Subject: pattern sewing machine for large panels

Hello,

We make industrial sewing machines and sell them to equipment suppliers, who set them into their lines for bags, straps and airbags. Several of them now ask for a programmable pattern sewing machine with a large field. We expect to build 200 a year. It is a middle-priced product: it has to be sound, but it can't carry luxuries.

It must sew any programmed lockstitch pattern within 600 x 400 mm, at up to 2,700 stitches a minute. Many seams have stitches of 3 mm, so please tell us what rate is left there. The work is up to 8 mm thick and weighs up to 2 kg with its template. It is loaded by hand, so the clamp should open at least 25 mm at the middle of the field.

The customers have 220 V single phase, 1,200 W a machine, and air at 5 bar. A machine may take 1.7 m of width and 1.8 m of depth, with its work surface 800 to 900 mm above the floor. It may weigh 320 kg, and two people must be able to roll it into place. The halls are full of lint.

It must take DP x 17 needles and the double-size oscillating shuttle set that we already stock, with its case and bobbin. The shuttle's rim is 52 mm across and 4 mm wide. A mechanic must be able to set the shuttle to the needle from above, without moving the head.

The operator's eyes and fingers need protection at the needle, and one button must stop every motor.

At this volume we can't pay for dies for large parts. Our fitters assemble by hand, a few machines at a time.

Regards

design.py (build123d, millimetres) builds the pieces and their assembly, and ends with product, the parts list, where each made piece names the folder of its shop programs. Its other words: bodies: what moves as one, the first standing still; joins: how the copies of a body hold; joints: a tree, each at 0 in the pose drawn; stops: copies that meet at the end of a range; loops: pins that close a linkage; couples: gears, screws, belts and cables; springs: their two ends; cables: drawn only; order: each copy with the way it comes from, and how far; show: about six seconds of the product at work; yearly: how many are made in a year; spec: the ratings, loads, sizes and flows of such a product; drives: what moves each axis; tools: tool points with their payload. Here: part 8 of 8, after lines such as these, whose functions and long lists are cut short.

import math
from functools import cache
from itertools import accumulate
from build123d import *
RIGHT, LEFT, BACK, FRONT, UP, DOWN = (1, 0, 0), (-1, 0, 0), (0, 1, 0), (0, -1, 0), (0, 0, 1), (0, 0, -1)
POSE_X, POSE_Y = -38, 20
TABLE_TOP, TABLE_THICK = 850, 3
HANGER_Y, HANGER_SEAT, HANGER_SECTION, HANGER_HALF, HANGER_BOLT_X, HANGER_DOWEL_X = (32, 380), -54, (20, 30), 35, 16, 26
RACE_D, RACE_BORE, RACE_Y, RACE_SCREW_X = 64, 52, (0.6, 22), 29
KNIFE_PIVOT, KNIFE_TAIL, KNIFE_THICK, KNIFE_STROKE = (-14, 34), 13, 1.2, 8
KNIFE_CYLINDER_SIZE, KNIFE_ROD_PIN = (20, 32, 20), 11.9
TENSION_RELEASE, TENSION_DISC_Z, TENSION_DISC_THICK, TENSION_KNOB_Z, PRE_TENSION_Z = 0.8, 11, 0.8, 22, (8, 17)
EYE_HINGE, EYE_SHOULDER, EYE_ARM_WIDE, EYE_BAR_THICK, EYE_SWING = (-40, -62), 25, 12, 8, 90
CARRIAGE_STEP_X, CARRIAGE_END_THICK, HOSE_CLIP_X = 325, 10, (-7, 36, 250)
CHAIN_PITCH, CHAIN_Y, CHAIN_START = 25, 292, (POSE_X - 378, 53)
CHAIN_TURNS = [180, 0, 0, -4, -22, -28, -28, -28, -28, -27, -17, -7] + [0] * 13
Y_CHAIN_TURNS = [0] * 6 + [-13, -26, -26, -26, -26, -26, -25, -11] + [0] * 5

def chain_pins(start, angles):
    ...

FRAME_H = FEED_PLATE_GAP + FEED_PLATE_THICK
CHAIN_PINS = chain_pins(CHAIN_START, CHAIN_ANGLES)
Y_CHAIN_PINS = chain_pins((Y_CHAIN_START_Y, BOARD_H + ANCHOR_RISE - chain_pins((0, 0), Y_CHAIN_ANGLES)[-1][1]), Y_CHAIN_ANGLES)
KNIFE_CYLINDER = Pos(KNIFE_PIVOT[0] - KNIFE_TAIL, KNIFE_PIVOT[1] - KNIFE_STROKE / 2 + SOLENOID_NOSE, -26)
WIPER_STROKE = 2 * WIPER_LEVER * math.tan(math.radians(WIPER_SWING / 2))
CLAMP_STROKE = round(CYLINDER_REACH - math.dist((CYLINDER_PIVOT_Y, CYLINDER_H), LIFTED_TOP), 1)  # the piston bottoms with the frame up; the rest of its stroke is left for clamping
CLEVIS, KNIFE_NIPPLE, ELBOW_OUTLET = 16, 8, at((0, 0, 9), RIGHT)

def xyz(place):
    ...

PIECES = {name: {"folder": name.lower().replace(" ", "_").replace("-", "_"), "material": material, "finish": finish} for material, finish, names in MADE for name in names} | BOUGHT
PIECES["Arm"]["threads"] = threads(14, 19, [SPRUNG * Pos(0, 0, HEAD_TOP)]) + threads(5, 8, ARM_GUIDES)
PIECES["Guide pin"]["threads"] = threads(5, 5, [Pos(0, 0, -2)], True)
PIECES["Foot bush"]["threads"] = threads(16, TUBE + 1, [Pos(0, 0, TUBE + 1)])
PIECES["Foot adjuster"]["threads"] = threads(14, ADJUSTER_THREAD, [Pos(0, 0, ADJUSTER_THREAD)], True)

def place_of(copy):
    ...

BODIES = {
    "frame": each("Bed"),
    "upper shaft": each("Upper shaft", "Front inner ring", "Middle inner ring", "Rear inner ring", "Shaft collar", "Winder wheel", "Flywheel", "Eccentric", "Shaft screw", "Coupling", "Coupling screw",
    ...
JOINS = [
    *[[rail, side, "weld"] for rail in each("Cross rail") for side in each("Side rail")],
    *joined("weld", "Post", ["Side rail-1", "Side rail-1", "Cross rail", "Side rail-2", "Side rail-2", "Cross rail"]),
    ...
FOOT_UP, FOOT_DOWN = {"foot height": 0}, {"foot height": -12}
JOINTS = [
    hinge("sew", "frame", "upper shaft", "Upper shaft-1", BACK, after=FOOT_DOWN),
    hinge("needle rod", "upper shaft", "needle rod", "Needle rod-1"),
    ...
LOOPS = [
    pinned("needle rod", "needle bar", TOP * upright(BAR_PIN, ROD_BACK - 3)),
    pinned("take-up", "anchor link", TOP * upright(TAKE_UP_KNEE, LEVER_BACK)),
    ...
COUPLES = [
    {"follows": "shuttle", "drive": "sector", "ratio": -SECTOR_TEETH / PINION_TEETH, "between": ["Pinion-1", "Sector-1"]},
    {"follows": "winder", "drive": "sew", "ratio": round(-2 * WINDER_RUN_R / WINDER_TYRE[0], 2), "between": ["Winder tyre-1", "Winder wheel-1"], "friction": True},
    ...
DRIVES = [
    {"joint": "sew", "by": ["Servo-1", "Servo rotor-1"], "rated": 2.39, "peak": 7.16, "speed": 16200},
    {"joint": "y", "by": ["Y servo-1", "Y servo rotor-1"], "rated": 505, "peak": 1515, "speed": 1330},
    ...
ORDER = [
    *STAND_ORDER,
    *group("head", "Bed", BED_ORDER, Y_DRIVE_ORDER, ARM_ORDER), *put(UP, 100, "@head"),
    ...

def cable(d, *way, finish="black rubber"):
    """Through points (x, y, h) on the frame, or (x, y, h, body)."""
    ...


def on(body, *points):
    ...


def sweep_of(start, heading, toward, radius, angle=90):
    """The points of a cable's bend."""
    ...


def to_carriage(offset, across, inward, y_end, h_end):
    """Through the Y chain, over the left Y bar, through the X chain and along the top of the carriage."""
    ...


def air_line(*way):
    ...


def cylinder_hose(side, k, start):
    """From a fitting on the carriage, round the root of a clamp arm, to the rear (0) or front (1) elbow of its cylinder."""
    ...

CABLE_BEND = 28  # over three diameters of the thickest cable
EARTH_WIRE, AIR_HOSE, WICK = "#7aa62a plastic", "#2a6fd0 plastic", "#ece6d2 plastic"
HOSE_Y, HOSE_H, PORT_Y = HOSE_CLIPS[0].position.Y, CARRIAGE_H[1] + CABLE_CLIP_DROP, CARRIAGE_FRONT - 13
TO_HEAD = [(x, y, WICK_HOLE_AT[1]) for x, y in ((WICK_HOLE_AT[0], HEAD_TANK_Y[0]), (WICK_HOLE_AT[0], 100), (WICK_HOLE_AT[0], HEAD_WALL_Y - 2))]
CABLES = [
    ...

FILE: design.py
    cable(6, *sweep_of((-630, 656, -190), BACK, RIGHT, 40, 45), (-596, 716, -180), (-560, 780, -156), (-400, 786, -158), *sweep_of((-329, 786, -130), DOWN, LEFT, CABLE_BEND)[::-2], (-329, 786, -88),
          *to_carriage(-4, 0.7, 0, HOSE_Y, HOSE_H), *on("x carriage", (POSE_X + 100, HOSE_Y - 2, HOSE_H + 4), *sweep_of((POSE_X + 186, PORT_Y, 49), UP, (-6, 1, 0), 20, 105)[::-1]), finish=AIR_HOSE),
    cable(4, (-630, 656, -190), (-630, 678, -188), (-630, 696, -162), (-630, 718, -155), finish=AIR_HOSE),
    cable(4, (-630, 752, -155), (-626, 776, -155), (-590, 796, -158), (-400, 798, -158), (-324, 790, -146), (-320, 788, -128), (-320, 788, -88), (-322, 730, -70), (-294, 420, -84), (-240, 310, -84), (-110, 170, -60),
          (-60, 150, -45), (-34, 150, -45), (-27, 120, -20), (KNIFE_CYLINDER.position.X, KNIFE_CYLINDER.position.Y + KNIFE_CYLINDER_SIZE[1] + KNIFE_NIPPLE, -16), finish=AIR_HOSE),
    cable(2, (44, 728, 150), (38, 724, 168), (28, 720, 181), (22, 718.5, 185), finish=WICK),
    cable(2, (40, 730, 100), (34, 730, 20), (12, 724, -14), (0, 722, -24), finish=WICK),
    cable(2, (46, 730, 100), (36, 726, 10), (14, 696, -20), (5, 676, -27), (5, 490, -27), (6, 420, -26), (8, 393, -22), (8, 367, -22), (8, 340, -26), (8, 60, -26), (9, 44, -22), (9, RACE_Y[1], -14), finish=WICK),
    *[cable(2, (8, y + 13, -22), (3, y + 5, -19), (0, y, -23), (0, y, -29), finish=WICK) for y in HANGER_Y],
    *[cable(2, *TO_HEAD, *way, finish=WICK) for way in (
        [(-6, 52, 226), (0, 50, 222)], [(-10, 44, 230), (-8, 34, 227)], [(-20, 42, 233), (-27, 28, 229)], [(-12, 42, 242), (-4, 20, 240), (0, 12, 232), (0, 5, 229)], [(-18, 42, 242), (-20, 20, 240), (-20, 12, 233), (-20, 5, 230)])],
    air_line((POSE_X + 170, PORT_Y, 49), (POSE_X + 160, PORT_Y + 6, 70), (POSE_X + 125, 312, 70), (POSE_X + 104, 314, 62)),
    *[cylinder_hose(1, k, [(POSE_X + x, PORT_Y, 49), (POSE_X + x + 16, PORT_Y + 6, 64), (POSE_X + HOSE_CLIP_X[2], HOSE_Y + aside, HOSE_H)]) for k, (x, aside) in enumerate(((170, 2), (200, -2)))],
    *[cylinder_hose(-1, k, [(POSE_X + 70, 314, h), (POSE_X + 48, 314, h + 6), (POSE_X + 20, 312, h + 4)]) for k, h in enumerate((59, 64))],
    air_line((POSE_X + 200, PORT_Y, 49), (POSE_X + 185, PORT_Y + 4, 70), (POSE_X + 125, 318, 72), (POSE_X + 104, 314, 66)),
]


def rolled(name, turns, pins, shift, free):
    """The hinges of a drag chain whose moving end is shifted, with its bend rolled along it. The free ones are left to close the chain."""
    drawn, last, sense = list(accumulate(turns)), len(turns) - 1, 1 if turns[0] else -1
    lower_run = turns[0] or drawn[-1]  # it keeps its angle

    def angles(roll, wrap):
        places = [min(max(k - roll, 0), last) for k in range(last + 1)]
        return [lower_run + wrap * (drawn[int(k)] + k % 1 * turns[min(int(k) + 1, last)] - lower_run) for k in places]

    roll, wrap = sense * shift / (2 * CHAIN_PITCH), 1
    for _ in range(60):
        end = chain_pins((pins[0][0] + shift, pins[0][1]), angles(roll, wrap))[-1]
        roll, wrap = roll + sense * (end[0] - pins[-1][0]) / 100, wrap + sense * (end[1] - pins[-1][1]) / 2500
    now = angles(roll, wrap)
    return {f"{name} {k}": round(now[k] - now[k - 1] - turns[k], 1) for k in range(last + 1) if k not in free}


def feed_to(x, y):
    return {"x": x, "y": y, **rolled("chain", CHAIN_TURNS, CHAIN_PINS, x, (0, 7, 10, 14)), **rolled("y chain", Y_CHAIN_TURNS, Y_CHAIN_PINS, y, (0, 9))}


SEAM = [(x, -150) for x in range(-170, 191, 90)] + [(190, y) for y in range(-110, 130, 40)] + [(x, 130) for x in range(190, -171, -90)]
NEEDLE_UP, TAKE_UP_TOP = 360 * (len(SEAM) - 1), 85  # the thread is cut with the take-up at its top, so that it draws none back out of the needle; then the shaft turns back
SHOW = [
    {"move": {"clamp": CLAMP_STROKE, **FOOT_UP}, "seconds": 0.5},
    {"move": {"clamp": 0, **FOOT_UP}, "seconds": 0.4},
    *[{"move": {**feed_to(*point), **FOOT_UP}, "seconds": 0.15, "steady": True} for point in ((-57, -50), (-113, -100))],
    *[{"move": {**feed_to(*point), "sew": 360 * k, **FOOT_DOWN}, "seconds": 0.25, "steady": True} for k, point in enumerate(SEAM)],
    {"move": {"release": TENSION_RELEASE, "trim": KNIFE_STROKE, "sew": NEEDLE_UP + TAKE_UP_TOP, **FOOT_DOWN}, "seconds": 0.2},
    {"move": {"release": 0, "trim": 0, "sew": NEEDLE_UP, **FOOT_UP}, "seconds": 0.2},
    {"move": {"wipe": round(WIPER_STROKE, 2), **FOOT_UP}, "seconds": 0.2},
    *[{"move": {**feed_to(*point), "wipe": 0, **FOOT_UP}, "seconds": 0.15, "steady": True} for point in ((-113, 87), (-57, 43), (0, 0))],
]

product = {
    "name": "Programmable pattern sewing machine",
    "yearly": 200,
    "pieces": PIECES,
    "bodies": BODIES,
    "joins": JOINS,
    "joints": JOINTS,
    "loops": LOOPS,
    "couples": COUPLES,
    "drives": DRIVES,
    "tools": [{"on": "Frame-1", "at": [POSE_X, POSE_Y, TABLE_TOP + FRAME_H], "payload_kg": 2}],
    "stops": [{"joint": "eye guard", "at": angle, "between": ["Eye arm-1", "Eye stop pin-1"]} for angle in (-EYE_SWING, 0)],
    "springs": [{"copy": spring, "from": [body, xyz(place_of(spring))], "to": ["frame", xyz(place_of(seat))]}
                for spring, body, seat in (("Foot spring-1", "foot bar", "Foot adjuster-1"), ("Tension spring-1", "tension disc", "Tension knob-1"))],
    "cables": CABLES,
    "order": ORDER,
    "show": SHOW,
    "spec": {"grams": 285000, "volts": 220, "watts": 1200},
}
